**Kick-off: survey glider**

Planning offices need up-to-date aerial pictures of small areas and can't wait for a manned flight. We will build them a hand-launched electric glider that flies a stored route by itself and photographs straight down. One person carries, launches and recovers it.

**Targets**
- Volume: 3,000 a year.
- Works cost: 700 euros without the camera.
- Mass: 2.1 kg ready to fly with the standard camera. Payload rating: 0.5 kg.
- Cruise: 15 m/s for 50 minutes on 80 W.
- Strength: a 4 g pull-out, also at full payload.
- Span: at most 2.2 m. For the car, nothing longer than 1.25 m once taken apart without cutting or ungluing.
- Field use: launch by hand, land on grass without a runway. Dry weather, 0 to 35 °C.
- A pilot must be able to take over by hand at any time.

**It must fit**
- The offices' compact camera: body 59 x 99 x 27 mm, 200 g, lens standing out 20 mm, 24 mm full-frame equivalent. It is released through its USB socket and needs a clear view down.
- The offices' chargers, which serve 14.8 V packs.
- Licence-free radio: 868 MHz at 25 mW for telemetry, 2.4 GHz for hand control.

**Who makes it**

We are a mid-sized maker of model aircraft and small drones. In house or at regular suppliers we have machining, sheet metal, 3D printing, composite lay-up, plastics and foam moulding, thermoforming, woodwork, laser and die cutting, wire forming and board assembly. The model trade sells us motors, radios, fittings and stock sections.

Please come back with a layout, the sizing behind it, and an honest list of what it misses.

# The design

Places are in mm: x out along the span, y aft from the nose, z up from the foot of the tail wheel.

## What the flight asks for

Cruise takes 80 W x 0.83 h = 66 Wh. A 14.8 V, 5 Ah pack holds 74 Wh and weighs 450 g, so the pack is the heaviest single item and sits in the nose.

I size the controls and tail for a 25 m/s dive, where the air's pressure is 383 Pa. For the pull-out I take 41 N upward on each wing, 430 out from the centre.

## Keeping the propeller and camera off the grass

| Choice | Taken | Alternative | Why it loses |
|---|---|---|---|
| Propeller | Pusher on a pylon behind the wing | In the nose | The nose is at z 68; a blade of 102 radius would reach 46 below the belly |
| Airframe | Moulded bead foam | Glass-epoxy shells | Two hours of lay-up each is 6,000 hours a year, against the cost aim |
| Wing | Two panels on a tube | One piece | 2.0 m doesn't fit the 1.25 m limit |
| Hinges | Reinforced tape | Thinned foam | Our beads fill nothing under 3 mm; such a web yields at about 1 MPa x 415 x 3² / 4 = 0.9 N m, four times a servo's peak |

The 8 x 4 inch propeller clears the boom by 17 mm. Its axis drops 10° toward the front. Over the balance point, near y 383, the thrust line is then at z 163 instead of 193, which reduces the nose-down pull.

## Carrying 4 g through foam

The joiner is a 10 x 8 carbon tube, 900 long. At the centre it sees 41 N x 430 = 17.6 N m. Over a section modulus of 58 mm³ that is 304 MPa, about half of what pultruded carbon takes in compression. An 8 x 6 tube would see 512 MPa.

Where the joiner ends, at x 450, a 6 x 4 spar carries on. About 20 N acts 240 further out: 4.8 N m / 17 mm³ = 280 MPa.

With 0.5 kg aboard I expect 2.7 kg, of which the wings are 0.65 kg. Each wing then pulls (2.7 - 0.65) / 2 x 39 = 40 N, within the 41 N.

The tail can lift 12 N. At y 700 the hollow foam boom sees 12 N x 346 / 13,700 mm³ = 0.30 MPa, before its 8 mm carbon tube helps.

## Getting weight out of the panels

Our moulder's foam weighs 150 kg/m³, so solid wings are out. Cells open to the underside take about 160 g out of each panel and leave 3.5 mm skins and ribs. A glued cover closes them and puts a floor under the joiner. The boom has pockets on its parting plane.

The tips stand 1.5° flatter than the root, which therefore stalls first.

## Climbing on 290 W

The 1,100 rpm/V outrunner is held to 290 W. At 14,600 rpm the propeller takes 0.16 N m, against the motor's rated 0.17 N m. That is 245 W at the shaft. If half of it reaches the air and level flight takes 36 W, a 2.4 kg aircraft climbs at about 3.7 m/s.

The motor stands on four posts, 6 mm clear of its firewall, in open air.

## Six small servos

Each 0.15 N m servo has a 14 mm arm and drives a horn of 23 mm radius, a ratio of 1.65. At a third of stall it gives 0.08 N m at the hinge; the peak is 0.22 N m. The need is 0.01 per degree x pressure x length x chord².

| Surface | Throw | Need, N m |
|---|---|---|
| Aileron | 20° up, 12° down | 0.046 |
| Flap, at 15 m/s | 30° down | 0.017 |
| Elevator | 15° each way | 0.020 |
| Rudder | 25° each way | 0.019 |

One servo type covers all six. The tape hinges lie on the top skin, at the rudder on the right-hand skin, over a V of 36°, which clears the flap's 30°. Short rods drive the wing surfaces. The tail servos sit in the pod and push wires through sleeves along the boom, which keeps their weight forward.

## Materials and processes

| Pieces | Material | Process | What it asks of the shape |
|---|---|---|---|
| Fuselage, wings, covers, tail, control surfaces, canopy, hatch, cradle | Bead foam | Steam moulded | Edges of 3 mm or more, draft, openings toward the pull |
| Horns, backplates, clevises, root tabs, retainer, tail nut, saddle | PA6 | Injection moulded; some holes drilled or tapped | Thin even walls, draft |
| Motor mount | PA6-GF30 | Injection moulded | Posts and blade along the pull |
| Wheel spat | ASA | Injection moulded | Core from above |
| Main tray, battery shelf, radio deck, bulkhead, antenna plate | Plywood, 3 mm | Laser cut | Flat |
| Belly guard | PET | Formed | Follows the nose |
| Servo covers | PET | Die cut | Flat |
| Damping pads | Foam sheet | Die cut | Flat |
| Sleeve guides | ABS | Die cut | Flat |
| Pushrods | Spring steel | Cut, thread rolled | Straight |
| Probe sheath; pitot tube; static elbow | ABS; aluminium; brass | Sawn; sawn; bent | Stock tube |
| Autopilot, power module | FR4 | Board assembly | Rectangular |

Motor, servos, radios, sensors, battery, carbon sections and fasteners are bought.

## Camera, compass and wiring

The camera lies in a foam cradle under the wing's leading edge. A 24 mm lens sees 42° off its axis at the corners. From the lens front to the belly is 10 mm, so the view grows from 11 to 20 mm radius; the port is 38 mm there.

The compass sits behind the canopy. The canopy therefore snaps on a carbon peg and has no magnet. The side hatch shuts on one pair of magnets, about 210 mm from the compass.

Battery and controller leads are AWG12; the controller's carries 19.5 A and runs along the left side. Most signal leads follow the right. Wing leads part at latching plugs in the roots, of different sizes left and right. The telemetry antenna stands on the boom, 390 mm behind the hand-control aerial. Two hoses join the nose probe and a flank port to the airspeed sensor.

## Building and opening it

Trays, boom tube, most harnesses and motor mount go into the right half; then the left half is glued on. Motor, fin and tailplane follow. In the field the wings slide onto the joiner, plug in, and take one nylon bolt each.

The canopy gives access to battery and camera, the hatch to the autopilot. The wing servos come out from below. The hatch is vented to cool the motor controller, which is possible because the brief asks only for dry weather.

## Check against the brief

| Target | Verdict |
|---|---|
| 3,000 a year | Not shown: the shop-made pieces are moulded, formed, cut from stock or machine-assembled, but the hours of gluing and wiring have to be worked out |
| 700 euros | Not costed; foam mouldings, one servo type and trade parts serve it; a costing must come before release |
| 2.1 kg | Missed: estimated at 2.4 kg, because of the dense foam. The moulder must run a lighter grade that saves 0.4 kg, larger pack included; strength and balance then have to be worked out again |
| 0.5 kg payload | Wing load within 41 N; flight to be tested. Another shape needs another cradle |
| 15 m/s, 50 min, 80 W | Missed: one minute's climb brings the use to 71 of 74 Wh, and a lithium pack should keep a fifth; flight to be tested |
| 4 g | Carbon tubes met; foam and glue to be tested |
| Span 2.2 m, pieces 1.25 m | Met: 2.0 m, and 1.134 m for the fuselage with probe |
| Hand launch, grass landing | To be tested; stall is about 9 m/s at 2.4 kg. The propeller follows the thrower's hand, so the autopilot must keep the motor off, under hand control too, until 0.3 s after the throw's push has ended, and longer if the glider then does less than 4 m/s over the ground, as it does when the thrower hasn't let go. Thrown at 7 m/s, the propeller is then about 2 m past the hand, and the glider has sunk 0.4 m at most. It is still below its stall speed there, so the further sink until the motor has brought it to 9 m/s must be worked out. The delay isn't in the model yet |
| Dry, 0 to 35 °C | To be tested |
| Pilot takeover | Not shown: the receiver works the servos only through the autopilot, so a hung processor could lock the pilot out. The board needs a path past it, then a test |
| Stored route, one person | Autopilot and position module fitted; route flying and handling to be tested |
| Camera | Met: it fits, is released by USB and sees clear |
| 14.8 V packs | Met, but only packs up to 100 mm long fit |
| Radio bands | Met with the bought units: 868 MHz at 25 mW, and 2.4 GHz |

Weak spots that must go:
- Energy reserve is almost nil, and the extra mass works against it. With a fifth kept back the pack must hold 71 / 0.8 = 89 Wh, so 6 Ah if a measured cruise confirms the 80 W, and the bay must grow to take it; the pack adds some 90 g and takes the wing load to 42 N unless the foam gets lighter first.
- Only the battery plug isolates the aircraft, so the pack must be unplugged after each flight. Until then the propeller can start under someone's hands: the battery lead needs an isolating plug in the flank ahead of the wing, to be pulled after landing, before the glider is lifted. This is missed so far: the plug's seat beside the nose stiffener has to be worked out, and a path for its heavy wires that leaves the camera's way out free.
- The balance is set for this foam grade, but its distance ahead of the neutral point still needs a sum; the lighter one and the larger pack make the nose heavy. The pack alone would have to move 90 g x (383 - 112) / 540 g = 45 aft, but the power module stands 27 behind it, so the wing must sit further forward on a redrawn pod.

Weak spot still open:
- Beyond x 720 the wing is foam alone. Its stress at 4 g has to be calculated, and the spar lengthened if the foam can't take it.

The model below still has none of these changes. I won't release it before it is costed, the outside plug, the larger pack and the pilot's path past the processor are in, and that path and the delayed motor start are tested, and the pack has to wait for the foam.

design.py (build123d, millimetres) builds the pieces and their assembly, and ends with product, the parts list, where each made piece names the folder of its shop programs. Its other words: bodies: what moves as one, the first standing still; joins: how the copies of a body hold; joints: a tree, each at 0 in the pose drawn; loops: pins that close a linkage; couples: gears, screws, belts and cables; cables: drawn only; order: each copy with the way it comes from, and how far; show: about six seconds of the product at work; yearly: how many are made in a year; spec: the ratings, loads, sizes and flows of such a product; drives: what moves each axis; tools: tool points with their payload; balances: it walks, flies, swims or balances; harnesses: wires and cables with their ends, holds and runs, cut to length. Part 1 of 3:

FILE: design.py
"""Survey glider: a 2 m foam pusher aircraft with an autopilot and a downward camera.

x runs along the span to the left wing, y aft from the nose, z up from the foot of the tail wheel.
The airframe's mouldings and trays share that datum; the other pieces have their own.
"""
import math
from collections import namedtuple
from functools import cache

from build123d import *


Hinge = namedtuple("Hinge", "start end up slope horn lean", defaults=[0])
Block = namedtuple("Block", "width length height at")

DRAFT, POCKET_DRAFT, RIB_DRAFT = 1.5, 3, 0.6
CHAMFER, LEAD_IN, ROOT_FILLET = 0.5, 0.3, 0.5
FOAM_PLAY, FOAM_SQUEEZE = 0.2, 0.4
VESTIGE_R, VESTIGE_DEPTH = 1.5, 0.8  # pockets in the foam seats of spat, retainer, tail saddle and tail nut take the vestiges of their gates

# Fuselage frames: keel y, z; crown y, z; half width; height of the widest line and width of the shoulder as fractions; fullness
FUSELAGE = [
    (0, 64, 0, 72, 4, 0.5, 1, 2), (2, 55, 2, 79, 14, 0.5, 1, 2), (8, 46, 8, 86, 24, 0.5, 1, 2.1), (22, 37, 22, 95, 34, 0.5, 1, 2.2),
    (48, 28, 48, 106, 43, 0.5, 1, 2.3), (90, 20, 90, 120, 49, 0.48, 1, 2.4), (140, 15, 140, 131, 53, 0.46, 0.97, 2.4),
    (180, 13, 180, 149, 55, 0.41, 0.91, 2.4), (225, 12, 225, 173, 56, 0.36, 0.88, 2.5), (262, 12, 262, 185, 56, 0.34, 0.88, 2.6),
    (290, 12, 290, 187, 56, 0.33, 0.87, 2.6), (335, 12, 335, 183, 54, 0.33, 0.86, 2.6), (395, 13, 400, 177, 49, 0.31, 0.82, 2.6),
    (440, 13, 470, 179, 45, 0.28, 0.72, 2.6), (470, 13, 530, 186, 41, 0.25, 0.62, 2.6), (492, 13, 561, 176, 38, 0.26, 0.58, 2.6),
    (516, 13, 569, 145, 35, 0.31, 0.6, 2.5), (540, 13, 573, 114, 32, 0.39, 0.68, 2.4), (566, 13, 582, 93, 30, 0.46, 0.85, 2.3),
    (604, 13, 610, 87, 27, 0.5, 1, 2.3), (700, 15, 700, 81, 23, 0.5, 1, 2.3), (850, 18, 850, 70, 19, 0.5, 1, 2.3),
    (940, 20, 940, 64, 17, 0.5, 1, 2.4), (1020, 21, 1020, 62, 15, 0.5, 1, 2.5), (1054, 24, 1054, 60, 12, 0.5, 1, 2.4),
    (1067, 31, 1067, 56, 8, 0.5, 1, 2.2), (1072, 39, 1072, 49, 3, 0.5, 1, 2)]
FUSELAGE_FRAMES = 80
BAY = [
    (24, 52, 24, 84, 20, 0.5, 1, 3), (50, 38, 50, 95, 30, 0.5, 1, 3.4), (85, 34, 85, 107, 36, 0.5, 1, 3.8), (140, 29, 140, 117, 41, 0.5, 1, 3.6),
    (180, 27, 180, 118, 43, 0.5, 1, 3.6), (225, 26, 225, 116, 44, 0.5, 1, 4), (300, 26, 300, 111, 44, 0.5, 1, 4), (360, 26, 360, 110, 41, 0.5, 0.97, 4),
    (440, 26, 440, 110, 34, 0.5, 0.92, 4), (500, 26, 500, 108, 29, 0.5, 0.88, 4), (548, 26, 548, 96, 22, 0.5, 0.8, 3)]
CANOPY_FRONT = [(144, 141), (161, 129), (175, 116), (184, 98)]
CANOPY_FOOT, CANOPY_LEAN, CANOPY_GAP = (254, 96), 13, 0.6
FOOT_RELIEF, FOOT_RELIEF_H = 2, 40  # the rear foot swings aft as the canopy opens
CANOPY_TONGUE, TONGUE_WIDTH = [(162, 134), (162, 124), (148, 124), (146, 122), (146, 118), (170, 116), (172, 134)], 22
TONGUE_SLOT = [(143, 110), (166, 110), (166, 135), (151, 124.4), (143, 124.4)]  # its roof slopes, so that the canopy tilts out
CANOPY_KEY, LID_PLAY = Block(84.4, 5, 9, (0, 247, 91)), 0.4
CANOPY_HOLLOW, CANOPY_WALL = (176, 244.5), 6
LOCK_AT, LOCK_PEG_D, LOCK_PEG_LENGTH = (0, 264, 168), 5, 24  # the canopy snaps on a peg: a magnet here would swamp the compass
LOCK_JAW, LOCK_JAW_WIDTH = [(2.55, 7.5), (2.55, -0.6), (2, -1.55), (3.2, -3.6), (4.15, -3.6), (4.15, 7.5)], 5  # ramps of 30 degrees, about 12 N on and off
LOCK_BASE = Block(12, 14, 2, (0, -2, LOCK_JAW[0][1]))
COCKPIT = Block(74, 134, 66, (0, 223, 90))
HATCH, HATCH_R = (406, 530, 46, 96), 8  # service hatch in the left flank: from y, to y, from z, to z
LEDGES, LEDGE_T = [(402, 420, 89, 103, 37), (516, 536, 43, 99, 25.5)], 6.5  # as the hatch, and x of the seat
HATCH_TONGUE, HATCH_BEVEL, HATCH_BEVEL_X = Block(5, 18, 18, (36, 407, 63)), 10, 36  # the tongue hooks behind the wall, and the bevelled rear edge swings in
MAGNET_D, MAGNET_H, MAGNET_AT = 8, 3, (LEDGES[1][4], 522, 61)
AIR_RAMP, AIR_INLET_Z = [(46, 425), (36.5, 447), (20, 447), (20, 459), (60, 459), (60, 425)], (79, 89)
AIR_OUTLET, AIR_OUTLET_D = (496, 62), 22  # also the finger hole
BATTERY_STOP, BATTERY_PAD = [(49, 20), (59, 20), (59, 56), (52, 56)], [(52, 120), (55, 87), (74, 88.4), (80, 120)]
BATTERY_LIP = [(162.2, 20), (175, 20), (172, 47), (165, 47), (162.2, 41)]  # takes the launch; the bay is for short packs, 100 long
FLOOR_POCKETS = [(110, 158, 25, 38, 22), (184, 244, 21, 34, 22), (348, 411, 20, 34, 22), (429, 474, 20, 34, 19)]
PEGS, PEG_D, PEG_H = [(13, 56), (168, 22), (306, 177), (420, 21), (492, 183), (645, 74), (940, 45)], 8, 5
BOOM_POCKETS = [(598, 58, 86, 42, 19), (690, 56, 86, 37, 16), (780, 53, 82, 32, 13), (900, 48, 70, 23, 11)]  # y, z, length, height, depth
DECK_POCKETS = [(296, 339, 100, 166, 8), (442, 496, 100, 172, 8), (292, 339, 152, 167, 26), (280, 297, 100, 156, 36), (364, 412, 152, 167, 17), (442, 496, 145, 166, 16), (490, 545, 136, 164, 10)]  # from y, to y, from z, to z, depth
MOTOR_DUCT, DUCT_HALF = [(500, 100), (536, 88), (553, 140), (575, 146), (575, 162), (540, 162)], 6  # for the motor leads and the bay's warm air
BOOM_TUBE_D, BOOM_TUBE_Y, BOOM_TUBE_LENGTH, BOOM_TUBE_Z = 8, 480, 560, 29
STIFFENER, STIFFENER_TOE = Block(1.5, 220, 6, (44.5, 235, 78)), 1
PORT_Y, PORT_D, PORT_THROAT, PORT_MOUTH = 292, 50, 60, 86
GUARD_T, GUARD_TOP, GUARD_END = 0.45, 34, 244

HALF_SPAN, INCIDENCE, WASHOUT = 1000, 3.5, 1.5  # the tips stand flatter than the root, which therefore stalls first
# Wing stations: place along the span; y of the leading and trailing edge; height of the trailing edge; thickness
WING_PLAN = [(12, 308, 536, 117.5, 28), (340, 309, 527, 123, 25), (550, 313, 516, 132, 22), (755, 328, 504, 140.5, 18), (800, 338, 503, 144, 17),
             (850, 352, 502, 152.5, 15), (910, 373, 502, 170, 12), (960, 401, 501, 188, 9), (990, 430, 495, 199.5, 6), (HALF_SPAN, 451, 481, 203, 4)]
# Panel ribs: place along the span; y of the leading and trailing edge; their heights; thickness
WING = [(x, nose, tail, z + (tail - nose) * math.tan(math.radians(INCIDENCE - WASHOUT * (x / HALF_SPAN) ** 2)), z, thick) for x, nose, tail, z, thick in WING_PLAN]
TAILPLANE = [(0, 977, 1092, 61, 62, 12), (120, 988, 1092, 61, 62, 11), (200, 1012, 1092, 61, 62, 9), (245, 1038, 1092, 61, 62, 7), (267, 1061, 1091, 61, 62, 5), (273, 1074, 1089, 61, 62, 4)]
FIN = [(50, 926, 1101, 0, 0, 24), (66, 935, 1100, 0, 0, 22), (86, 943, 1100, 0, 0, 16), (160, 956, 1095, 0, 0, 14), (226, 983, 1091, 0, 0, 12),
       (262, 1012, 1088, 0, 0, 9), (282, 1040, 1086, 0, 0, 6), (290, 1064, 1082, 0, 0, 4)]
FIN_PLANE = Plane((0, 0, 0), (0, 0, 1), (-1, 0, 0))
CAMBER, WING_RIBS = 0.25, 36
TRAILING_EDGE = 3  # the thinnest edge that beads fill
ROOT_X = WING[0][0]
FENCES = [(557, 413, 135.3), (745, 404, 142.6)]
FENCE_ROOT, FENCE_FOOT, FENCE_TOE, FENCE_SLOPE = (8, 100), (4, 24), (0, -32, -19), 0.02
JOINER_D, JOINER_LENGTH, JOINER_Y, JOINER_Z = 10, 900, 374, 139
JOINER_END_PLAY = 3  # at each end, so that the roots seat however the foam shrinks
SPAR_D, SPAR_LENGTH, SPAR_START, SPAR_RISE = 6, 380, (340, 351, 136), 2
TUBE_WALL = 1
COVER_PLAN = [(0, 317), (340, 318), (550, 322), (732, 336), (800, 349), (850, 363), (900, 380), (900, 464), (780, 468), (762, 449), (570, 459), (546, 460), (542, 393),
              (484, 397), (488, 468), (294, 477), (292, 395), (232, 395), (234, 479), (0, 485)]
COVER_T, COVER_RIB, TOP_SKIN, RIB_T = 3.5, [(14, 121), (340, 126.5), (450, 130.5)], 3.5, 3.5
# Cells under the spar cover take 160 g out of each panel: height of each row's foot, its corners, and the ribs across the rows
CELLS = [(122, [(18, 322), (334, 323), (334, 365), (18, 365)]), (127, [(338, 323), (550, 327), (600, 331), (600, 344), (338, 344)]),
         (119, [(18, 383), (228, 383), (229, 474), (18, 480), (18, 438), (70, 438), (70, 410), (18, 410)]), (124, [(297, 383), (480, 383), (483, 463), (298, 472)]),
         (131, [(458, 358), (550, 358), (550, 379), (458, 379)]), (134, [(564, 358), (738, 358), (738, 445), (564, 454)]),
         (142, [(752, 346), (800, 354), (850, 368), (895, 384), (895, 457), (780, 462), (764, 444), (752, 444)])]
RIBS = [84, 156, 230, 390, 480, 652, 824]
LEAD_Y, LEAD_WIDTH, LEAD_END = 387, 8, 500
LEAD_SLOT, PLUG_TURN = (26, 16), (7.5, 28)  # a servo's mated plugs turn from under the spar cover into its pocket
PLUG_Y, PLUG_ROOF, PLUG_WINDOW = 395, 141, 18
TAB = Block(62, 18, 3, (32, 424, 139.5))
TAB_PEGS, TAB_PEG_D, TAB_PEG_H = (-6, 20), 6, 9
WING_BOLT_X, WING_BOLT_LENGTH, BOLT_D, BOLT_PITCH, BOLT_HOLE = 6, 12, 4, 0.7, 4.5
NUT_BOSS_D, NUT_H, NUT_FLANGE = 8, 10, 2.5
RETAINER, TAB_LEAD_IN = (24, 28), 1

# Tail
TAIL_PAD, FIN_NOTCH = Block(36, 50, 13, (0, 1030, 54.5)), 27
SEAT_Y, SEAT_END = TAIL_PAD.at[1] - TAIL_PAD.length / 2, TAIL_PAD.at[1] + TAIL_PAD.length / 2
SEAT_Z, SEAT_TOP = TAIL_PAD.at[2], TAIL_PAD.at[2] + TAIL_PAD.height
FIN_RAMP, CONE_TOP = (920, 66), 51
FIN_TONGUE = Block(6, 44, 22, (0, 978, 42))
TAIL_SPAR_D, TAIL_SPAR_WALL, TAIL_SPAR_LENGTH, TAIL_SPAR_AT = 5, 0.5, 380, (0, 1036, 62)
TAIL_BOLT_Y, TAIL_BOLT_Z, TAIL_BOLT_LENGTH = 1046, 25, 40
TAIL_NUT = Block(36, 24, 2, (0, 1040, TAIL_SPAR_AT[2] + TAIL_SPAR_D / 2))  # its flange lies across the spar, and its boss stands on the saddle
TAIL_NUT_BOSS, TAIL_NUT_H = (0, TAIL_NUT.at[1] - TAIL_BOLT_Y), TAIL_NUT.at[2] + TAIL_NUT.height - SEAT_Z
SADDLE, SADDLE_BOSS_D, SADDLE_KEEL = Block(TAIL_PAD.width, 40, 1.6, (0, 1034, SEAT_Z)), 8.4, (1.8, 28)  # hangs from the seat
WHEEL_Y, WHEEL_D, WHEEL_WIDTH, WHEEL_HUB, AXLE_GRIP = 1009, 18, 5, 7, 13
SPAT, SPAT_WALL = [(-4, 5.5, 13), (18, 9, 28)], 1.5  # z above the axle, half width, half length

# Hinge lines on the top skin: ends, the skin's side, its slope, the horn's place from the start, and its turn into the line of its wire
UP = (0, 0, 1)
AILERON = Hinge((340, 488, 133.5), (755, 467, 149), UP, 12, 188)
FLAP = Hinge((62, 496, 129.4), (338, 488, 133.5), UP, 13, 215)
ELEVATOR = Hinge((-190, 1062, 64.8), (190, 1062, 64.8), UP, 4, 154)
RUDDER = Hinge((-4, 1060, 78), (-3.5, 1060, 230), (-1, 0, 0), 4, 11, -10)
LEFT_AILERON_POSE, RIGHT_AILERON_POSE = 10, -5  # trailing edge up
AILERON_UP, AILERON_DOWN, FLAP_DOWN, ELEVATOR_THROW, RUDDER_THROW = 20, 12, 30, 15, 25
HINGE_GAP, HINGE_LAND, END_GAP, FIXED_BEVEL, MOVING_BEVEL = 0.6, 1.5, 2, 14, 22
TAPE_HALF, TAPE_DEPTH, TAPE_T, TAPE_LAND = 9.5, 5, 0.1, 10

# Linkages
HORN_BASE, HORN_T, HORN_GRIP, HORN_BLADE = (14, 14), 1.5, 5, [(0.7, -26), (1.3, -5)]
HORN_Y, HORN_SCREWS, HORN_EYE, HORN_TIP = 11, [(-4.5, 14), (4.5, 14)], (7, -22), 2.5
BACKPLATE, BACKPLATE_BOSS_D, BACKPLATE_H = (15, 8), 4.6, HORN_T + HORN_GRIP
BACKPLATE_BOSSES = [(x, 0) for x, _ in HORN_SCREWS]
HORN_SCREW_D, HORN_SCREW_PITCH, HORN_SCREW_HOLE = 2, 0.4, 2.2
PIN_D, PIN_GRIP, PIN_HEAD, PIN_TIP, EYE_D = 2, 5.5, (3.5, 0.8), 1.3, 2.1
GROOVE_D, GROOVE_WIDTH, CLIP_D, CLIP_T = 1.5, 0.45, 4, 0.4  # DIN 6799
CLEVIS_LENGTH, CLEVIS_WIDTH, CLEVIS_HEIGHT, CLEVIS_SHANK, FORK_GAP, FORK_DEPTH = 18, 5.2, 4, 3.6, 2.4, 9
WIRE_D, WIRE_THREAD, WIRE_PITCH, WIRE_THREADED, WIRE_GRIP, PUSHROD_LENGTH = 1.2, 1.4, 0.3, 8, 6, 72
SERVO_L, SERVO_W, SERVO_EARS, SERVO_EAR_T, SERVO_HOLES = 22.8, 12.2, 32.3, 2.5, 27.8  # 9 g micro servo
SERVO_UP, SERVO_DOWN, SERVO_AXIS, SERVO_COLLAR_D, SERVO_COLLAR_TOP, SERVO_SPLINE = 6.8, 15.9, 6.1, 11.6, 10.8, 4.8
SERVO_MID, SERVO_GEAR_X, SERVO_GEAR_D = SERVO_AXIS - SERVO_L / 2, -6.6, 5.6
ARM_R, ARM_T, ARM_TOP, ARM_HUB_D, ARM_ROOT = 14, 1.5, 15, 7.2, 5.6
SWIVEL_D, SWIVEL_H, SWIVEL_WIRE, SWIVEL_STEM, STEM_LENGTH, CLIP_Z = 6, 7.5, 3.5, 2, 2.8, -2.05
AILERON_SERVO, FLAP_SERVO = (-66, -2.5, 0), (-78, -3.5, 22)  # axis from the hinge line, and the arm's lean aft at neutral
SERVO_COVER = Block(41, 30, 0.5, (SERVO_MID + 1.5, 0, -4.5))
TAIL_SERVO = (36, 378, 52)
ARM_SWING, ARM_PLAY = 50, 1  # room in the flank for a tail servo's arm and swivel: full rudder takes 45 degrees, the rest is for trim
SLEEVE_D, SLEEVE_BORE, SLEEVE_Z = 3, 1.8, TAIL_SERVO[2] - ARM_R
SLEEVE_RUN = [(y, SLEEVE_Z, off) for y, off in ((430, 4), (455, 1), (490, -1.4), (530, -1.5), (570, -1.5), (610, -1.5), (660, -1.5), (720, -1.5))]  # y, z, standing off the flank
ELEVATOR_RUN, ELEVATOR_EXIT, ELEVATOR_END = [(780, SLEEVE_Z, -1.5), (840, SLEEVE_Z, -1.5)], [(-19, 895, 38.5), (-25.5, 935, 40), (-33.5, 975, 41.7)], 1015
RUDDER_RUN, RUDDER_EXIT, RUDDER_END = [(780, 41.5, -1.5), (820, 47, -1.5)], [(17.2, 860, 54), (17.6, 900, 61), (18.3, 960, 71.6)], 1005
BOOM_GUIDE, FIN_GUIDE, GUIDE_EYE = Block(33, 7, 2, (13, 0, -1)), Block(21, 7, 2, (7, 0, -1)), 3.2  # placed from their eyes
BOOM_GUIDE_Y, FIN_GUIDE_Y = 1008, 998
WIRE_SPARE = 35  # ahead of the tail swivels

# Propulsion, along the thrust line from the firewall's front face
THRUST_TILT = 10
MOTOR = Plane((0, 556, 193), (-1, 0, 0), (0, math.cos(math.radians(THRUST_TILT)), math.sin(math.radians(THRUST_TILT))))
NACELLE = [(0, -96), (9, -75), (15.5, -56), (18.5, -44), (20.4, -30), (21, -12), (21, 0)]
FIREWALL_R, FIREWALL_T = NACELLE[-1][0], 2.4
ANCHOR, ANCHOR_LENGTH, ANCHOR_HOLES, ANCHOR_HOLE_D = (FIREWALL_T, 24), 50, (-15, -37), 10  # a blade between the halves, whose foam keys into its holes
STAND_OFF_D, STAND_OFF_H, STAND_OFF_PILOT = 6, 6, 2.3  # the motor stands in the open, with air between it and the firewall
CROSS_PITCH, CROSS_WIDTH, CROSS_T, CROSS_HOLE = 34, 7, 2, 3.2  # cross mount of a 22 mm motor
MOTOR_HOLES = [polar(CROSS_PITCH / 2, angle) for angle in range(45, 360, 90)]
MOTOR_Z = FIREWALL_T + STAND_OFF_H + CROSS_T
MOTOR_D, MOTOR_LENGTH, MOTOR_BASE, STATOR_D, STATOR_STACK, SHAFT_D, SHAFT_OUT = 27.8, 31, 3.5, 22, 16, 4, 14
COLLET_Z, COLLET_D, COLLET_NECK_D, COLLET_CONE, COLLET_NECK, COLLET_LENGTH = MOTOR_Z + MOTOR_LENGTH + 2, 9.5, 7, 10, 11, 30
COLLET_MOUTH, COLLET_BORE_DEPTH, COLLET_SLIT = 4.6, 13, 0.6
STUD_D, STUD_PITCH, STUD_THREAD = 6, 1, 12  # M6
WASHER_Z, WASHER_D, WASHER_LENGTH, WASHER_BORE = COLLET_Z + 2, 16, 10, 7.2
COLLET_TAPER = (COLLET_D - COLLET_NECK_D) / COLLET_CONE
WASHER_MOUTH = COLLET_D - COLLET_TAPER * (WASHER_Z - COLLET_Z)
WASHER_CONE = (WASHER_MOUTH - WASHER_BORE) / COLLET_TAPER
PROP_Z, HUB_D, HUB_H, PROP_PITCH = WASHER_Z + WASHER_LENGTH, 15, 8, 101.6  # 8 x 4 inch
BLADE = [(5, 8, 4), (14, 12, 3.4), (30, 18, 2.8), (50, 20, 2.2), (70, 17, 1.7), (88, 12, 1.3), (97, 8, 1), (101.6, 3.5, 0.8)]  # radius, chord, thickness
SPINNER_D, SPINNER_LENGTH, SPINNER_SKIRT, SPINNER_TIP_D, SPINNER_ARC = 16, 21, 3, 3, 30
SPINNER_THREAD, SPINNER_DRILLED, TOMMY_D, TOMMY_Z = 11.5, 13, 2.5, 16

# Equipment
PLY, FLOOR_Z, SHELF_Z, DECK_Z = 3, 30, 38, 72
TRAY_TOP = FLOOR_Z + PLY
TRAY = [(34, 186), (34, 360), (27, 440), (20, 528)]  # half width, y
SHELF = [(27, 62), (39, 162)]
# The deck lies in slots of the right wall, the rear wall and the hatch's rear ledge, clear of the hatch
DECK = [(27, 444), (26, 494), (22, 514), (22, 532), (25, 538), (24, 551), (-25.5, 551), (-33, 498), (-37.5, 444)]
BULKHEAD = Block(40, PLY, 54, (0, SHELF[0][1] - PLY / 2, SHELF_Z))  # keeps the probe from the battery in a nose landing
TRAY_WINDOWS, SHELF_WINDOWS = [(0, 211, 36, 26), (0, 247, 40, 22), (0, 338, 40, 24), (0, 381, 36, 28), (0, 450, 30, 44)], [(0, 86, 28, 30), (0, 122, 32, 30)]
DECK_WINDOWS = [(-13, 468, 12, 26), (13, 468, 12, 26), (-4, 522, 30, 34)]
WINDOW_R = 4
BATTERY = Block(47, 100, 46, (0, 112, SHELF_Z + PLY))
STRAP_Y, STRAP_WIDTH, STRAP_T, STRAP_SLOT = 146, 16, 1.2, (3, 18)
POWER = Block(60, 44, 1.6, (0, 211, TRAY_TOP + 3))
POWER_HOLES, POWER_HOLE_D, POWER_SCREW_D, SPACER_D, SPACER_H = (52, 36), 2.7, 2.5, 5, 3
AUTOPILOT = Block(44, 90, 1.6, (0, 450, TRAY_TOP + 4))
BOARD_R = 2
PAD, PAD_PITCH = Block(11, 11, 4, (0, AUTOPILOT.at[1], TRAY_TOP)), (30, 65)
CAMERA = Block(59, 99, 27, (0, 297, 42))
LENS = [(46, 4), (36, 12), (30, 20)]  # diameter, length from the body
CRADLE, CRADLE_FOOT = Block(80, 120, 21, (0, 298, TRAY_TOP)), 66
NEST_PLAY, GRIP_RIB_R, GRIP_SQUEEZE, GRIP_PITCH = 0.5, 2.5, 0.5, 34
CAMERA_STRAP_AT = (0, CAMERA.at[1] - GRIP_PITCH / 2, CAMERA.at[2])
LOOP_Y, LOOP_WIDTH, LOOP_T, LOOP_RISE, LOOP_TOP = 255, 10, 0.4, 20, 24  # a finger lifts the camera by this loop
CONTROLLER = Block(24, 45, 10, (13, 469, DECK_Z + PLY))
MODEM = Block(21, 38, 8, (-13, 467, DECK_Z + PLY))
RECEIVER = Block(22, 30, 9, (0, 512, TRAY_TOP))
AERIAL_AT, AERIAL_D, AERIAL_LENGTH = (0, 452, 154), 3, 31
AIRSPEED, AIRSPEED_PORTS = Block(10, 24, 18, (-39.5, 209, 54)), (59, 67)
GPS, GPS_LEAD_Y = Block(38, 38, 10, (0, 342, 172)), 351
BUTTON, BUTTON_CAP_D, BUTTON_CAP_H = Block(8, 8, 8, (0, 97, 108)), 4, 15
PROBE_Z, PROBE_Y, PROBE_LENGTH, PROBE_D, PROBE_WALL = 68, -28, 44, 4, 0.95
PITOT_Y, PITOT_D, PITOT_WALL, PITOT_LENGTH = -34, 2, 0.3, 56
STATIC_PORT, NIPPLE_END, NIPPLE_BEND = (130, 67), (18, 14), 6  # flush in the right flank, where the air has its own pressure
ANTENNA_Y, ANTENNA_LENGTH, ANTENNA_Z, COAX_Z = 842, 89, 63, 48
ANTENNA_PLATE = Block(18, 28, PLY, (0, ANTENNA_Y, 57))
SMA_D, SMA_PITCH, SMA_HOLE, SMA_FLATS, SMA_THREAD = 6.35, 25.4 / 36, 6.5, 8, 11  # SMA, 1/4-36 UNS

# Sockets of the bought units, in each unit's own coordinates: plug, middle of the mouth, the way out, the row of pins
MOUTHS = {"JST GH 3": (5.2, 4.4, 3), "JST GH 4": (6.5, 4.4, 3), "micro USB": (7, 2, 6)}
CAMERA_SOCKET = ("micro USB", (-4, -CAMERA.length / 2, 20), (0, -1, 0), (1, 0, 0))
MODEM_SOCKET = ("JST GH 4", (0, -MODEM.length / 2, 4.5), (0, -1, 0), (1, 0, 0))
RECEIVER_SOCKET = ("JST GH 3", (0, -10, RECEIVER.height), UP, (1, 0, 0))
AIRSPEED_SOCKET = ("JST GH 4", (1, AIRSPEED.length / 2, 9), (0, 1, 0), UP)
RECEIVER_AERIAL = (0, 10, RECEIVER.height)
MODEM_SMA, BARB_X, BARB_LENGTH = (0, MODEM.length / 2 + 5, 4.5), 2, 5

# Nets of the sockets, from pin 1 on
POWER_PINS = ["+5V", "+5V", "CURRENT", "VOLTAGE", "GND", "GND"]
AUTOPILOT_PINS = {"J1": POWER_PINS, "J2": ["GND", "VSERVO"], "J3": ["+5V", "SCL", "SDA", "GND"], "J4": ["SAFETY", "GND"], "J5": ["+5V", "GPS_TX", "GPS_RX", "SCL", "SDA", "GND"],
                  "J6": ["+5V", "MODEM_TX", "MODEM_RX", "GND"], "J7": ["+5V", "RC_IN", "GND"], "J8": ["SHUTTER", "GND"], "J9": ["ELEVATOR", "V_ELEVATOR", "GND"],
                  "J10": ["AILERON_R", "FLAP_R", "V_AILERON_R", "V_FLAP_R", "GND", "GND"], "J11": ["AILERON_L", "FLAP_L", "V_AILERON_L", "V_FLAP_L", "GND", "GND"],
                  "J12": ["RUDDER", "V_RUDDER", "GND"], "J13": ["THROTTLE", "GND"]}

BASE = (Align.CENTER, Align.CENTER, Align.MIN)
HANG = (Align.CENTER, Align.CENTER, Align.MAX)
CUT = Mode.SUBTRACT


# Lofted skins

def stations(rows, count):
    """Rows at even steps, on curves that pass through the given ones without overshoot."""
    steps = [math.dist(a[:5], b[:5]) ** 0.8 for a, b in zip(rows, rows[1:])]
    rates = [[(v - u) / h for u, v in zip(a, b)] for a, b, h in zip(rows, rows[1:], steps)]
    slopes = [rates[0], *([2 * p * q / (p + q) if p * q > 0 else 0 for p, q in zip(a, b)] for a, b in zip(rates, rates[1:])), rates[-1]]
    out = []
    for i in range(count):
        s, k = i * sum(steps) / (count - 1), 0
        while k < len(steps) - 1 and s > steps[k]:
            s, k = s - steps[k], k + 1
        t, h = s / steps[k], steps[k]
        out.append([(1 + 2 * t) * (1 - t) ** 2 * a + t * (1 - t) ** 2 * h * p + t * t * (3 - 2 * t) * b + t * t * (t - 1) * h * q
                    for a, b, p, q in zip(rows[k], rows[k + 1], slopes[k], slopes[k + 1])])
    return out


def frame_outline(row, grow=0, draft=DRAFT, ridge=0):
    """The left half of a fuselage frame, drafted at keel and crown, where a ridge may stand out."""
    keel_y, keel_z, crown_y, crown_z, half, widest, shoulder, fullness = row
    keel, crown, points = Vector(0, keel_y, keel_z - grow), Vector(0, crown_y, crown_z + grow), []
    for k in range(15):
        across, up = math.sin(k * math.pi / 14) * (0 < k < 14), -math.cos(k * math.pi / 14)
        size = (across ** fullness + abs(up) ** fullness) ** (-1 / fullness)
        across, up = across * size, up * size
        t = min(max(up, 0) / 0.7, 1)
        narrow = 1 - (1 - shoulder) * t * t * (3 - 2 * t)
        points.append(keel + (crown - keel) * (widest + up * (widest if up < 0 else 1 - widest)) + Vector((half + grow) * across * narrow, 0, 0))
    upright = (crown - keel).normalized()
    points[0], points[-1] = points[0] - upright * ridge, points[-1] + upright * ridge
    lean = upright * math.tan(math.radians(draft))
    ways = [(Vector(1, 0, 0) + lean) * points[1].X, (Vector(-1, 0, 0) + lean) * points[-2].X]
    return Wire([Edge.make_spline(points, ways, parameters=list(range(15)), scale=False), Edge.make_line(points[-1], points[0])])


def foil_point(rib, s, side, camber, grow=0):
    """A point of a four-digit aerofoil at the fraction s of the chord; side 1 is the top."""
    x, nose_y, tail_y, nose_z, tail_z, thick = rib
    half = 5 * thick * (0.2969 * s ** 0.5 - 0.126 * s - 0.3516 * s ** 2 + 0.2843 * s ** 3 - 0.1036 * s ** 4) + TRAILING_EDGE / 2 * s * s + grow * (s > 0)
    mean = nose_z + (tail_z - nose_z) * s + camber * thick * s * (1 - s) * (5 - 2 * s)
    return Vector(x, nose_y - grow + (tail_y - nose_y + 2 * grow) * s, mean + side * half)


def foil(rib, camber=0, grow=0):
    points = [foil_point(rib, (k / 9) ** 2, math.copysign(1, k), camber, grow) for k in range(-9, 10)]
    return Wire([Edge.make_spline(points, parameters=list(range(19))), Edge.make_line(points[-1], points[0])])


def tailplane_ribs():
    return stations([(-rib[0], *rib[1:]) for rib in TAILPLANE[:0:-1]] + TAILPLANE, 31)


def fin_ribs():
    return stations(FIN, 24)


@cache
def fuselage_skin(grow=0):
    return Solid.make_loft([frame_outline(row, grow) for row in stations(FUSELAGE, FUSELAGE_FRAMES)])


@cache
def wing_skin():
    return Solid.make_loft([foil(rib, CAMBER) for rib in stations(WING, WING_RIBS)])


@cache
def tailplane_skin():
    return Solid.make_loft([foil(rib) for rib in tailplane_ribs()])


@cache
def fin_skin():
    return Solid.make_loft([FIN_PLANE * foil(rib) for rib in fin_ribs()])


# Shared features and frames

def flipped(point):
    x, y, z = point
    return (-x, y, z)


def along(origin, direction):
    return Plane(origin, z_dir=direction).location


def room(block, play=0):
    """The space that a block takes, with play on its four sides."""
    x, y, z = block.at
    return Solid.make_box(block.width + 2 * play, block.length + 2 * play, block.height, Plane((x - block.width / 2 - play, y - block.length / 2 - play, z)))


def side_view(corners):
    """A face on the centre plane through (y, z) corners, looking toward +x."""
    face = Face(Wire.make_polygon([(0, y, z) for y, z in corners]))
    return face if face.normal_at().X > 0 else -face


def window(y0, y1, z0, z1):
    return side_view([(y0, z0), (y1, z0), (y1, z1), (y0, z1)])


def both_sides(edge):
    return [*edge, *((-x, y) for x, y in reversed(edge))]


def canopy_profile(gap=0, relief=0):
    foot_y, foot_z = CANOPY_FOOT
    knee, top = ((foot_y - gap + up * math.tan(math.radians(CANOPY_LEAN)), foot_z + up) for up in (FOOT_RELIEF_H, 160))
    with BuildSketch(Plane.YZ) as profile:
        with BuildLine():
            Spline(*CANOPY_FRONT)
            Polyline(CANOPY_FRONT[-1], (foot_y - gap - relief, foot_z), knee, top, (CANOPY_FRONT[0][0] - 10, top[1]), CANOPY_FRONT[0])
        make_face()
    return profile.sketch


def hinge_length(hinge):
    return math.dist(hinge.start, hinge.end)


def opposite(hinge):
    return Hinge(flipped(hinge.end), flipped(hinge.start), hinge.up, hinge.slope, hinge_length(hinge) - hinge.horn, -hinge.lean)


def level_frame(hinge):
    """x along the hinge line, y aft."""
    axis, up = (Vector(hinge.end) - Vector(hinge.start)).normalized(), Vector(hinge.up)
    return Plane(hinge.start, axis, up - axis * up.dot(axis))


def skin_frame(hinge, pose=0):
    """x along the hinge line, y aft along the top skin of the deflected surface."""
    return Plane(level_frame(hinge).location * Rot(pose - hinge.slope, 0, 0))


def hinge_cutout(hinge):
    """What a panel gives up to its control surface: the bevel, the end gaps and the land for the tape."""
    bevel = (30 - HINGE_LAND) * math.tan(math.radians(FIXED_BEVEL))
    profile = side_view([(-TAPE_LAND, 10), (-TAPE_LAND, 0), (-HINGE_GAP, 0), (-HINGE_GAP, -HINGE_LAND), (-HINGE_GAP - bevel, -30), (80, -30), (80, 10)])
    return skin_frame(hinge).location * Pos(-END_GAP, 0, 0) * Solid.extrude(profile, (hinge_length(hinge) + 2 * END_GAP, 0, 0))


def horn_seat(hinge):
    return Location((hinge.horn, 0, 0), (0, 0, hinge.lean))


def horn_place(hinge, pose=0):
    return skin_frame(hinge, pose).location * horn_seat(hinge)


def horn_eye(hinge, pose=0):
    return (horn_place(hinge, pose) * Pos(0, *HORN_EYE)).position


Linkage = namedtuple("Linkage", "hinge pose case arm swivel clevis")


def wing_linkage(hinge, servo, side, pose=0):
    """The four-bar of servo arm, pushrod and horn, closed at the surface's pose."""
    level, (aft, rise, lean) = level_frame(hinge), servo
    out, hub = level.x_dir * side, level.from_local_coords((hinge.horn, aft, rise))
    neutral = hub + (level.y_dir * math.sin(math.radians(lean)) - level.z_dir * math.cos(math.radians(lean))) * ARM_R
    rod, eye = (horn_eye(hinge) - neutral).length, horn_eye(hinge, pose)
    gap, toward = (eye - hub).length, (eye - hub).normalized()
    reach = (gap ** 2 + ARM_R ** 2 - rod ** 2) / (2 * gap)
    tip = hub + toward * reach + toward.cross(level.x_dir) * math.sqrt(ARM_R ** 2 - reach ** 2)
    ears = hub - out * (ARM_TOP + SWIVEL_WIRE)
    return Linkage(hinge, pose, Plane(ears, -level.y_dir, out), Plane(ears, tip - hub, out),
                   Plane(tip - out * SWIVEL_WIRE, eye - tip, out), Plane(eye, eye - tip, (eye - tip).cross(level.x_dir)))


def tail_linkage(hinge, side):
    out, ears = Vector(side, 0, 0), Vector(side * TAIL_SERVO[0], *TAIL_SERVO[1:])
    pin = Plane(horn_place(hinge)).x_dir
    wire = level_frame(hinge).z_dir.cross(pin)
    return Linkage(hinge, 0, Plane(ears, (0, -1, 0), out), Plane(ears, (0, 0, -1), out), Plane(ears + out * ARM_TOP - Vector(0, 0, ARM_R), (0, 1, 0), out),
                   Plane(horn_eye(hinge), wire, pin.cross(wire)))


LINKS = {"left aileron": wing_linkage(AILERON, AILERON_SERVO, 1, LEFT_AILERON_POSE), "left flap": wing_linkage(FLAP, FLAP_SERVO, 1),
         "right aileron": wing_linkage(opposite(AILERON), AILERON_SERVO, -1, RIGHT_AILERON_POSE), "right flap": wing_linkage(opposite(FLAP), FLAP_SERVO, -1),
         "elevator": tail_linkage(ELEVATOR, -1), "rudder": tail_linkage(RUDDER, 1)}
WING_LINKS = list(LINKS.values())[:4]


def servo_cover_plane(link):
    """The servo's lower flank, looking down."""
    down = -level_frame(link.hinge).z_dir
    return Plane(link.case.from_local_coords(SERVO_COVER.at) + down * SERVO_W / 2, link.case.x_dir, down)


def spar_plane(side=1):
    rise = math.radians(SPAR_RISE)
    return Plane((side * SPAR_START[0], *SPAR_START[1:]), (0, 1, 0), (side * math.cos(rise), 0, math.sin(rise)))


@cache
def flank(y, z):
    """Half the fuselage's width."""
    return max(point.X for point, _ in fuselage_skin().find_intersection_points(Axis((-1, y, z), (1, 0, 0))))


@cache
def sleeve_path(side):
    """Along the boom in its groove, then out to end in line with the clevis."""
    run, leaving, end_y, name = (RUDDER_RUN, RUDDER_EXIT, RUDDER_END, "rudder") if side > 0 else (ELEVATOR_RUN, ELEVATOR_EXIT, ELEVATOR_END, "elevator")
    eye, wire = LINKS[name].clevis.origin, LINKS[name].clevis.x_dir
    points = [Vector(side * (flank(y, z) + off), y, z) for y, z, off in SLEEVE_RUN + run] + [*map(Vector, leaving), eye + wire * (end_y - eye.Y) / wire.Y]
    return Edge.make_spline(points, [(points[1] - points[0]).normalized(), wire])


def sleeve_spots(side, past=0):
    path = sleeve_path(side)
    return [path @ 0 - path % 0 * past, *(path @ (k / 30) for k in range(1, 30)), path @ 1 + path % 1 * past]


def sleeve_groove(side, grow=0.05):
    half = SLEEVE_D / 2 + grow
    corners = [(-side * half, 0, -half), (side * 20, 0, -half), (side * 20, 0, half), (-side * half, 0, half)]
    return Solid.make_loft([Wire.make_polygon([spot + corner for corner in corners]) for spot in sleeve_spots(side)])


def guide_place(side, y):
    """On the sleeve and square to it, with x toward the foam."""
    path = sleeve_path(side)
    at = min((k / 600 for k in range(400, 601)), key=lambda t: abs((path @ t).Y - y))
    return Plane(path @ at, (-side, 0, 0), (0, (path % at).Y, (path % at).Z)).location


def guide_slot(side, y, guide, grow=0.05):
    return guide_place(side, y) * Pos(0, 0, -grow) * room(guide._replace(height=guide.height + 2 * grow), grow)


def tube(d, wall, length):
    with BuildPart() as part:
        with BuildSketch():
            Circle(d / 2)
            Circle(d / 2 - wall, mode=CUT)
        extrude(amount=length)
    return part.part


# Fuselage

def nacelle_profile(inset=0):
    with BuildSketch(Plane.XZ) as profile:
        with BuildLine():
            Spline((0, NACELLE[0][1] + 2 * inset), *[(r - inset, s) for r, s in NACELLE[1:]])
            Polyline((FIREWALL_R - inset, 0), (0, 0), (0, NACELLE[0][1] + 2 * inset))
        make_face()
    return profile.sketch


def spat_cone(inset=0):
    return Solid.make_loft([Wire([Edge.make_ellipse(length - 1.2 * inset, width - inset, Plane((0, 0, z), (0, 1, 0), UP))]) for z, width, length in SPAT])


def motor_duct():
    with BuildPart() as duct:
        extrude(side_view(MOTOR_DUCT), DUCT_HALF, taper=POCKET_DRAFT)
    return duct.part


def swivel_track(grow=0):
    """The arc in the flank in which the swivel's stem and clip swing behind the arm."""
    with BuildPart() as track:
        with BuildSketch(LINKS["rudder"].arm.offset(ARM_TOP - STEM_LENGTH - ARM_PLAY - grow)):
            SlotArc(Edge.make_three_point_arc(*[polar(ARM_R, end * ARM_SWING) for end in (-1, 0, 1)]), CLIP_D + 2 * (ARM_PLAY + grow))
        extrude(amount=8, dir=(1, 0, 0))
    return track.part


def plywood_slot(outline, z):
    with BuildPart() as slot:
        with BuildSketch(Plane.XY.offset(z)):
            Polygon(*outline, align=None)
            offset(amount=FOAM_PLAY, kind=Kind.INTERSECTION)
        extrude(amount=PLY)
    return slot.part


@cache
def fuselage_half():
    """The left moulding with all that both halves share."""
    with BuildPart() as nacelle:
        revolve(nacelle_profile(), Axis.Z)
        split(bisect_by=Plane.YZ, keep=Keep.BOTTOM)
    with BuildPart() as bay:
        add(Solid.make_loft([frame_outline(row) for row in stations(BAY, 22)]))
        split(bisect_by=Plane.XY.offset(FLOOR_Z))
        for rib in (BATTERY_STOP, BATTERY_PAD, BATTERY_LIP):
            extrude(side_view(rib), 60, both=True, mode=CUT)
    with BuildPart() as half:
        add(fuselage_skin())
        add(MOTOR.location * nacelle.part)
        with Locations(MOTOR):  # seats of the firewall and its anchor
            Cylinder(FIREWALL_R + 1, 20, align=BASE, mode=CUT)
            add(make_motor_mount(), mode=CUT)
        add(bay.part, mode=CUT)
        extrude(canopy_profile(), 70, both=True, mode=CUT)
        with BuildSketch(Plane(COCKPIT.at)):
            RectangleRounded(COCKPIT.width, COCKPIT.length, 14)
        extrude(amount=COCKPIT.height, taper=5, mode=CUT)
        extrude(side_view(TONGUE_SLOT), TONGUE_WIDTH / 2 + LID_PLAY, mode=CUT)
        with Locations(along(LOCK_AT, (0, 1, 0))):
            Cylinder(LOCK_PEG_D / 2 + 0.05, LOCK_PEG_LENGTH, align=BASE, mode=CUT)
        with Locations((0, PORT_Y, 0)):  # camera port
            Cone(PORT_MOUTH / 2, PORT_THROAT / 2, TRAY_TOP, align=BASE, mode=CUT)
        add([plywood_slot(both_sides(TRAY), FLOOR_Z), plywood_slot(both_sides(SHELF), SHELF_Z)], mode=CUT)
        add(room(BULKHEAD), mode=CUT)
        extrude(window(POWER.at[1] - POWER.length / 2, POWER.at[1] + POWER.length / 2, FLOOR_Z - 4, TRAY_TOP), POWER.width / 2, mode=CUT)
        with Locations(Location(STIFFENER.at, (0, 0, -STIFFENER_TOE)) * Pos(STIFFENER.width / 2, 0, 0)):
            Box(12, STIFFENER.length + 1, STIFFENER.height, align=(Align.MAX, Align.CENTER, Align.MIN), mode=CUT)

        extrude(Face(foil(WING[0], CAMBER, 0.4)), 60, dir=(1, 0, 0), mode=CUT)  # wing socket
        with BuildSketch(Plane.YZ):  # through the web between the roots: joiner, plugs, root tab and retainer
            with Locations((JOINER_Y, JOINER_Z)):
                Circle((JOINER_D + FOAM_PLAY) / 2)
            with Locations((PLUG_Y, PLUG_ROOF)):
                RectangleRounded(PLUG_WINDOW + 2, 40, 3, align=(Align.CENTER, Align.MAX))
            with Locations(TAB.at[1:]):
                Rectangle(TAB.length + 2 * FOAM_PLAY, TAB.height + FOAM_PLAY, align=(Align.CENTER, Align.MIN))
                Rectangle(RETAINER[1], NUT_FLANGE, align=(Align.CENTER, Align.MAX))
                Rectangle(NUT_BOSS_D, NUT_H, align=(Align.CENTER, Align.MAX))
        extrude(amount=ROOT_X + 0.5, mode=CUT)
        extrude(window(TAB.at[1] - 5, TAB.at[1] + 5, TAB.at[2] + 1, 200), WING_BOLT_X + 5, taper=DRAFT, mode=CUT)  # well for the wing bolts

        add(motor_duct(), mode=CUT)
        add(room(GPS._replace(height=2 * GPS.height), FOAM_PLAY), mode=CUT)
        extrude(window(GPS_LEAD_Y - 6, GPS_LEAD_Y + 6, 100, GPS.at[2] + 1), DUCT_HALF, taper=POCKET_DRAFT, mode=CUT)
        add(room(BUTTON), mode=CUT)
        with Locations(BUTTON.at):
            Cylinder(BUTTON_CAP_D / 2 + 0.5, 30, align=BASE, mode=CUT)
        with Locations(along((0, 0, PROBE_Z), (0, 1, 0))):
            Cylinder(PROBE_D / 2 + 0.05, 2 * PROBE_LENGTH, mode=CUT)
        with Locations(AERIAL_AT):
            Cylinder(AERIAL_D / 2 + 0.05, AERIAL_LENGTH, align=BASE, mode=CUT)

        servo = LINKS["rudder"].case  # the servo goes in from the bay; only its hub passes the wall
        with Locations(servo.location * Pos(SERVO_MID, 0, -SERVO_DOWN)):
            Box(SERVO_L + FOAM_PLAY, SERVO_W + FOAM_PLAY, SERVO_DOWN + SERVO_UP, align=BASE, mode=CUT)
            Box(SERVO_EARS + FOAM_PLAY, SERVO_W + FOAM_PLAY, SERVO_DOWN + SERVO_EAR_T, align=BASE, mode=CUT)
        with BuildSketch(servo):
            Circle(SERVO_COLLAR_D / 2 + FOAM_PLAY)
            with Locations((SERVO_GEAR_X, 0)):
                Circle(SERVO_GEAR_D / 2 + FOAM_PLAY)
        extrude(amount=SERVO_COLLAR_TOP, mode=CUT)
        with Locations(servo):
            Cylinder(ARM_HUB_D / 2 + 0.6, 30, align=BASE, mode=CUT)
        with BuildSketch(LINKS["rudder"].arm.offset(ARM_TOP - ARM_T - 0.4)):
            with Locations((-(ARM_ROOT / 2 + ARM_PLAY) / math.sin(math.radians(ARM_SWING)), 0)):
                Polygon((0, 0), *[polar(2.5 * ARM_R, end * ARM_SWING) for end in (-1, 1)], align=None)
        extrude(amount=5, mode=CUT)
        add(swivel_track(), mode=CUT)

        with Locations(along((0, BOOM_TUBE_Y, BOOM_TUBE_Z), (0, 1, 0))):
            Cylinder(BOOM_TUBE_D / 2 + 0.05, BOOM_TUBE_LENGTH, align=BASE, mode=CUT)
        for y, z, length, height, depth in BOOM_POCKETS:
            with BuildSketch(Plane.YZ):
                with Locations((y, z)):
                    SlotOverall(length, height)
            extrude(amount=depth, taper=20, mode=CUT)
        for y0, y1, z0, z1, depth in DECK_POCKETS + FLOOR_POCKETS:
            extrude(window(y0, y1, z0, z1), depth, taper=5, mode=CUT)
        extrude(window(BAY[-1][0] - 5, ANTENNA_Y, COAX_Z - 3, COAX_Z + 3), 3, mode=CUT)
        add(room(ANTENNA_PLATE, FOAM_PLAY), mode=CUT)
        extrude(window(ANTENNA_Y - 10, ANTENNA_Y + 7, COAX_Z - 5, ANTENNA_PLATE.at[2] + 1), DUCT_HALF, taper=POCKET_DRAFT, mode=CUT)
        with Locations(ANTENNA_PLATE.at):
            Cylinder(5.5, 30, align=BASE, mode=CUT)

        extrude(side_view([FIN_RAMP, (SEAT_Y, SEAT_Z), (SEAT_END, SEAT_Z), (SEAT_END + 4, CONE_TOP), (1090, CONE_TOP), (1090, 90), (FIN_RAMP[0], 90)]), 30, mode=CUT)
        add(room(FIN_TONGUE, 0.05), mode=CUT)
        add(Location(SADDLE.at) * saddle_blank(), mode=CUT)
        with Locations((0, TAIL_BOLT_Y, TAIL_BOLT_Z)):
            Cylinder(SADDLE_BOSS_D / 2, 10, align=HANG, mode=CUT)
        add(Pos(0, WHEEL_Y, WHEEL_D / 2) * spat_cone(-0.05), mode=CUT)
        rim, rim_half_width, _ = SPAT[-1]
        with BuildSketch(Plane.YZ.offset(rim_half_width + VESTIGE_DEPTH)):  # pockets at the gates of spat, saddle and retainer
            with Locations((WHEEL_Y, WHEEL_D / 2 + rim)):
                Circle(VESTIGE_R)
        extrude(amount=-rim_half_width - VESTIGE_DEPTH, taper=-DRAFT, mode=CUT)
        with Locations((0, SADDLE.at[1] - SADDLE.length / 2, SEAT_Z)):
            Box(2 * VESTIGE_R, 2 * VESTIGE_DEPTH, 2 * SADDLE.height, mode=CUT)
        with Locations((0, *TAB.at[1:])):
            Box(2 * VESTIGE_R, RETAINER[1] + 2 * VESTIGE_DEPTH, NUT_FLANGE, align=HANG, mode=CUT)
    return half.part


def hatch_opening(inset=0):
    y0, y1, z0, z1 = HATCH
    with BuildPart() as opening:
        with BuildSketch(Plane.YZ.offset(DUCT_HALF + 4)):
            with Locations(((y0 + y1) / 2, (z0 + z1) / 2)):
                RectangleRounded(y1 - y0 - 2 * inset, z1 - z0 - 2 * inset, HATCH_R - inset)
        extrude(amount=60)
    return opening.part


def hatch_ledges(thick=LEDGE_T, play=0):
    return [Pos(seat, 0, 0) * Solid.extrude(window(y0 - play, y1 + play, z0 - play, z1 + play), (-thick, 0, 0)) for y0, y1, z0, z1, seat in LEDGES]

def air_inlet(grow=0):
    with BuildPart() as inlet:
        with BuildSketch(Plane.XY.offset(AIR_INLET_Z[0] - grow)):
            Polygon(*[(x - grow, y) for x, y in AIR_RAMP], align=None)
        extrude(amount=AIR_INLET_Z[1] - AIR_INLET_Z[0] + 2 * grow, dir=UP)
    return inlet.part


def make_hatch():
    with BuildPart() as hatch:
        add(fuselage_half())
        add(hatch_opening(LID_PLAY), mode=Mode.INTERSECT)
        add(hatch_ledges(3 * LEDGE_T, LID_PLAY), mode=CUT)
        split(bisect_by=Plane((HATCH_BEVEL_X, HATCH[1] - LID_PLAY, 0), z_dir=(math.tan(math.radians(HATCH_BEVEL)), -1, 0)))
        add(room(HATCH_TONGUE))
        with Locations(along(MAGNET_AT, (1, 0, 0))):
            Cylinder(MAGNET_D / 2 + 0.05, MAGNET_H, align=BASE, mode=CUT)
        add(air_inlet(), mode=CUT)  # cooling air for the motor controller
        with Locations(along((0, *AIR_OUTLET), (1, 0, 0))):
            Cylinder(AIR_OUTLET_D / 2, 60, align=BASE, mode=CUT)
    return hatch.part


def make_left_fuselage():
    with BuildPart() as half:
        add(fuselage_half())
        add(hatch_opening(), mode=CUT)
        add(hatch_ledges())
        x, y, z = HATCH_TONGUE.at
        add(room(HATCH_TONGUE._replace(height=HATCH_TONGUE.height + 2 * LID_PLAY, at=(x - LID_PLAY, y, z - LID_PLAY)), LID_PLAY), mode=CUT)
        add(plywood_slot(DECK, DECK_Z), mode=CUT)
        with Locations(along(MAGNET_AT, (1, 0, 0))):
            Cylinder(MAGNET_D / 2 + 0.05, MAGNET_H, align=HANG, mode=CUT)
        with BuildSketch(Plane.YZ):
            with Locations(*PEGS):
                Circle(PEG_D / 2 + 0.1)
        extrude(amount=PEG_H + 0.5, taper=10, mode=CUT)
        add(sleeve_groove(1), mode=CUT)
    return half.part


def make_right_fuselage():
    with BuildPart() as half:
        add(fuselage_half().mirror(Plane.YZ))
        with BuildSketch(Plane.YZ):
            with Locations(*PEGS):
                Circle(PEG_D / 2)
        extrude(amount=PEG_H, taper=10)
        add(room(AIRSPEED), mode=CUT)
        add(plywood_slot(DECK, DECK_Z), mode=CUT)
        with Locations(along((0, *STATIC_PORT), (-1, 0, 0))):
            Cylinder(PITOT_D / 2 + 0.05, 60, align=BASE, mode=CUT)
        add(sleeve_groove(-1), mode=CUT)
        add(guide_slot(-1, BOOM_GUIDE_Y, BOOM_GUIDE), mode=CUT)
    return half.part


def make_canopy():
    with BuildPart() as hollow:
        add(Solid.make_loft([frame_outline(row, -CANOPY_WALL) for row in stations(FUSELAGE[5:12], 14)]))
        extrude(window(*CANOPY_HOLLOW, 80, 200), 70, both=True, mode=Mode.INTERSECT)
    with BuildPart() as canopy:
        add(fuselage_skin())
        extrude(canopy_profile(CANOPY_GAP, FOOT_RELIEF), 70, both=True, mode=Mode.INTERSECT)
        add(hollow.part, mode=CUT)
        mirror(about=Plane.YZ)
        extrude(side_view(CANOPY_TONGUE), TONGUE_WIDTH / 2, both=True)
        add(room(CANOPY_KEY))
        with Locations(Vector(LOCK_AT) + LOCK_BASE.at + (0, -LOCK_BASE.length / 2, LOCK_BASE.height)):  # channel for the peg, with the clip in its roof
            Box(LOCK_BASE.width + FOAM_PLAY, 2 * LOCK_BASE.length, 100, align=(Align.CENTER, Align.MIN, Align.MAX), mode=CUT)
    return canopy.part


def make_canopy_clip():
    with BuildPart() as clip:
        with BuildSketch(Plane.XZ):
            Polygon(*LOCK_JAW, align=None)
        extrude(amount=LOCK_JAW_WIDTH, dir=(0, 1, 0))
        mirror(about=Plane.YZ)
        add(room(LOCK_BASE))
    return clip.part


def make_canopy_peg():
    with BuildPart() as peg:
        Cylinder(LOCK_PEG_D / 2, LOCK_PEG_LENGTH, align=BASE)
        chamfer(peg.edges().filter_by(GeomType.CIRCLE), LEAD_IN)
    return peg.part


def make_belly_guard():
    with BuildPart() as guard:
        add(fuselage_skin(GUARD_T))
        extrude(window(0, GUARD_END, 0, GUARD_TOP), 70, both=True, mode=Mode.INTERSECT)
        add(fuselage_skin(), mode=CUT)
        mirror(about=Plane.YZ)
    return guard.part


def make_boom_tube():
    return tube(BOOM_TUBE_D, TUBE_WALL, BOOM_TUBE_LENGTH)


def make_nose_stiffener():
    with BuildPart() as strip:
        Box(*STIFFENER[:3], align=BASE)
    return strip.part


def spat_notch():
    """The boom tube lies in the spat's rim and takes the wheel's load."""
    return Solid.make_cylinder(BOOM_TUBE_D / 2 + 0.05, 120, Plane((0, -60, BOOM_TUBE_Z - WHEEL_D / 2), z_dir=(0, 1, 0)))


def spat_blank():
    with BuildPart() as spat:
        add(spat_cone())
        add(spat_cone(SPAT_WALL), mode=CUT)
        add(spat_notch(), mode=CUT)
    return spat.part


def make_spat():
    with BuildPart() as spat:
        add(spat_blank())
        Cylinder(EYE_D / 2, 30, rotation=(0, 90, 0), mode=CUT)
    return spat.part


def make_tail_wheel():
    with BuildPart() as wheel:
        Cylinder(WHEEL_D / 2, WHEEL_WIDTH)
        fillet(wheel.edges().filter_by(GeomType.CIRCLE), 2)
        Cylinder(2.2, WHEEL_HUB)
        Hole(PIN_D / 2 + 0.1)
    return wheel.part


# Wing

def cover_plan(grow=0):
    with BuildSketch(Plane.XY.offset(100)) as plan:
        Polygon(*COVER_PLAN, align=None)
        if grow:
            offset(amount=grow, kind=Kind.INTERSECTION)
    return plan.sketch


def cover_rebate():
    with BuildPart() as rebate:
        extrude(cover_plan(FOAM_PLAY), 80, dir=UP)
        add(Pos(0, 0, COVER_T) * wing_skin(), mode=CUT)
        split(bisect_by=Plane.YZ.offset(ROOT_X))
    return rebate.solids().sort_by(Axis.Z)[0]


def wing_cells():
    root_x, lowest = CELLS[0][1][0][0], min(foot for foot, _ in CELLS)
    with BuildPart() as cells:
        for foot, corners in CELLS:
            with BuildSketch(Plane.XY.offset(foot)):
                Polygon(*corners, align=None)
                with Locations(*[(x, JOINER_Y) for x in RIBS]):
                    Rectangle(RIB_T, 300, mode=CUT)
            extrude(amount=40, taper=DRAFT)
        with BuildSketch(Plane((root_x, LEAD_Y, lowest))):  # the servo leads run through the ribs
            Rectangle(LEAD_END - root_x, LEAD_WIDTH, align=(Align.MIN, Align.CENTER))
        extrude(amount=40, taper=DRAFT)
        add(Pos(0, 0, -TOP_SKIN) * wing_skin(), mode=Mode.INTERSECT)
    return cells.part


def skid_fence():
    with BuildPart() as fence:
        with BuildSketch(Plane((0, 0, 0), (0, 1, -FENCE_SLOPE), (0, FENCE_SLOPE, 1))):
            Ellipse(FENCE_ROOT[1] / 2, FENCE_ROOT[0] / 2)
        with BuildSketch(Plane(FENCE_TOE, (0, 1, 0), UP)):
            Ellipse(FENCE_FOOT[1] / 2, FENCE_FOOT[0] / 2)
        loft()
    return fence.part


def tab_recess():
    with BuildPart() as recess:
        with Locations(TAB.at):
            Box(TAB.width + FOAM_PLAY, TAB.length + FOAM_PLAY, 20, align=BASE)
            with Locations(*[(x, 0) for x in TAB_PEGS]):
                Cylinder(TAB_PEG_D / 2, TAB_PEG_H + 0.5, align=HANG)
    return recess.part


@cache
def make_left_wing():
    with BuildPart() as wing:
        add(wing_skin())
        for hinge in (AILERON, FLAP):
            add(hinge_cutout(hinge), mode=CUT)
        add(cover_rebate(), mode=CUT)
        add(wing_cells(), mode=CUT)
        for plane, d, length in ((Plane((0, JOINER_Y, JOINER_Z), (0, 1, 0), (1, 0, 0)), JOINER_D + FOAM_PLAY, JOINER_LENGTH / 2 + JOINER_END_PLAY), (spar_plane().offset(-1), SPAR_D + 0.1, SPAR_LENGTH + 2)):
            with BuildSketch(plane):  # channels for joiner and outer spar
                Circle(d / 2)
                Rectangle(d, 25, align=(Align.CENTER, Align.MAX))
            extrude(amount=length, mode=CUT)
        extrude(window(PLUG_Y - PLUG_WINDOW / 2, PLUG_Y + PLUG_WINDOW / 2, 100, PLUG_ROOF - 1), 2 * ROOT_X, mode=CUT)  # the plug is glued into the root rib
        for link in WING_LINKS[:2]:
            with BuildSketch(Plane(link.case.location * Pos(0, -SERVO_W / 2, 0) * Rot(90, 0, 0))):  # case, ears, arm and lead
                with Locations((SERVO_MID, -SERVO_DOWN - FOAM_PLAY)):
                    Rectangle(SERVO_L + 2 * FOAM_PLAY, SERVO_DOWN + SERVO_COLLAR_TOP + 2 * FOAM_PLAY, align=(Align.CENTER, Align.MIN))
                with Locations((SERVO_MID, SERVO_EAR_T / 2)):
                    Rectangle(SERVO_EARS + 2 * FOAM_PLAY, SERVO_EAR_T + 2 * FOAM_PLAY)
                with Locations((0, ARM_TOP - 1)):
                    Rectangle(19, 7)
                with Locations((LEAD_SLOT[0], -SERVO_DOWN)):
                    Rectangle(*LEAD_SLOT, align=(Align.MAX, Align.MIN))
                    Rectangle(*PLUG_TURN, align=(Align.MAX, Align.CENTER))
            extrude(amount=-25, mode=CUT)
            with Locations(servo_cover_plane(link)):
                Box(SERVO_COVER.width + 2 * FOAM_PLAY, SERVO_COVER.length + 2 * FOAM_PLAY, 10, align=BASE, mode=CUT)
        add(tab_recess(), mode=CUT)
    return wing.part


def make_right_wing():
    return mirror(make_left_wing(), Plane.YZ)


@cache
def make_left_spar_cover():
    with BuildPart() as cover:
        add(wing_skin())
        with Locations(*FENCES):  # each stands under a rib of the panel
            add(skid_fence())
        extrude(cover_plan(), 80, dir=UP, mode=Mode.INTERSECT)
        add(Pos(0, 0, COVER_T) * wing_skin(), mode=CUT)
        with BuildSketch(Plane.XZ.offset(-JOINER_Y)):  # the rib that carries the joiner
            Polygon(*COVER_RIB, *[(x, JOINER_Z - (JOINER_D + FOAM_PLAY) / 2) for x, _ in (COVER_RIB[-1], COVER_RIB[0])], align=None)
        extrude(amount=JOINER_D / 2 - 1, both=True)
    return cover.part


def make_right_spar_cover():
    return mirror(make_left_spar_cover(), Plane.YZ)


def make_joiner():
    with BuildPart() as joiner:
        Cylinder(JOINER_D / 2, JOINER_LENGTH)
        chamfer(joiner.edges().filter_by(GeomType.CIRCLE), CHAMFER)
        Hole(JOINER_D / 2 - TUBE_WALL)
    return joiner.part


def make_outer_spar():
    return tube(SPAR_D, TUBE_WALL, SPAR_LENGTH)


def make_servo_cover():
    with BuildPart() as cover:
        with BuildSketch():
            RectangleRounded(SERVO_COVER.width, SERVO_COVER.length, BOARD_R)
        extrude(amount=SERVO_COVER.height)
    return cover.part
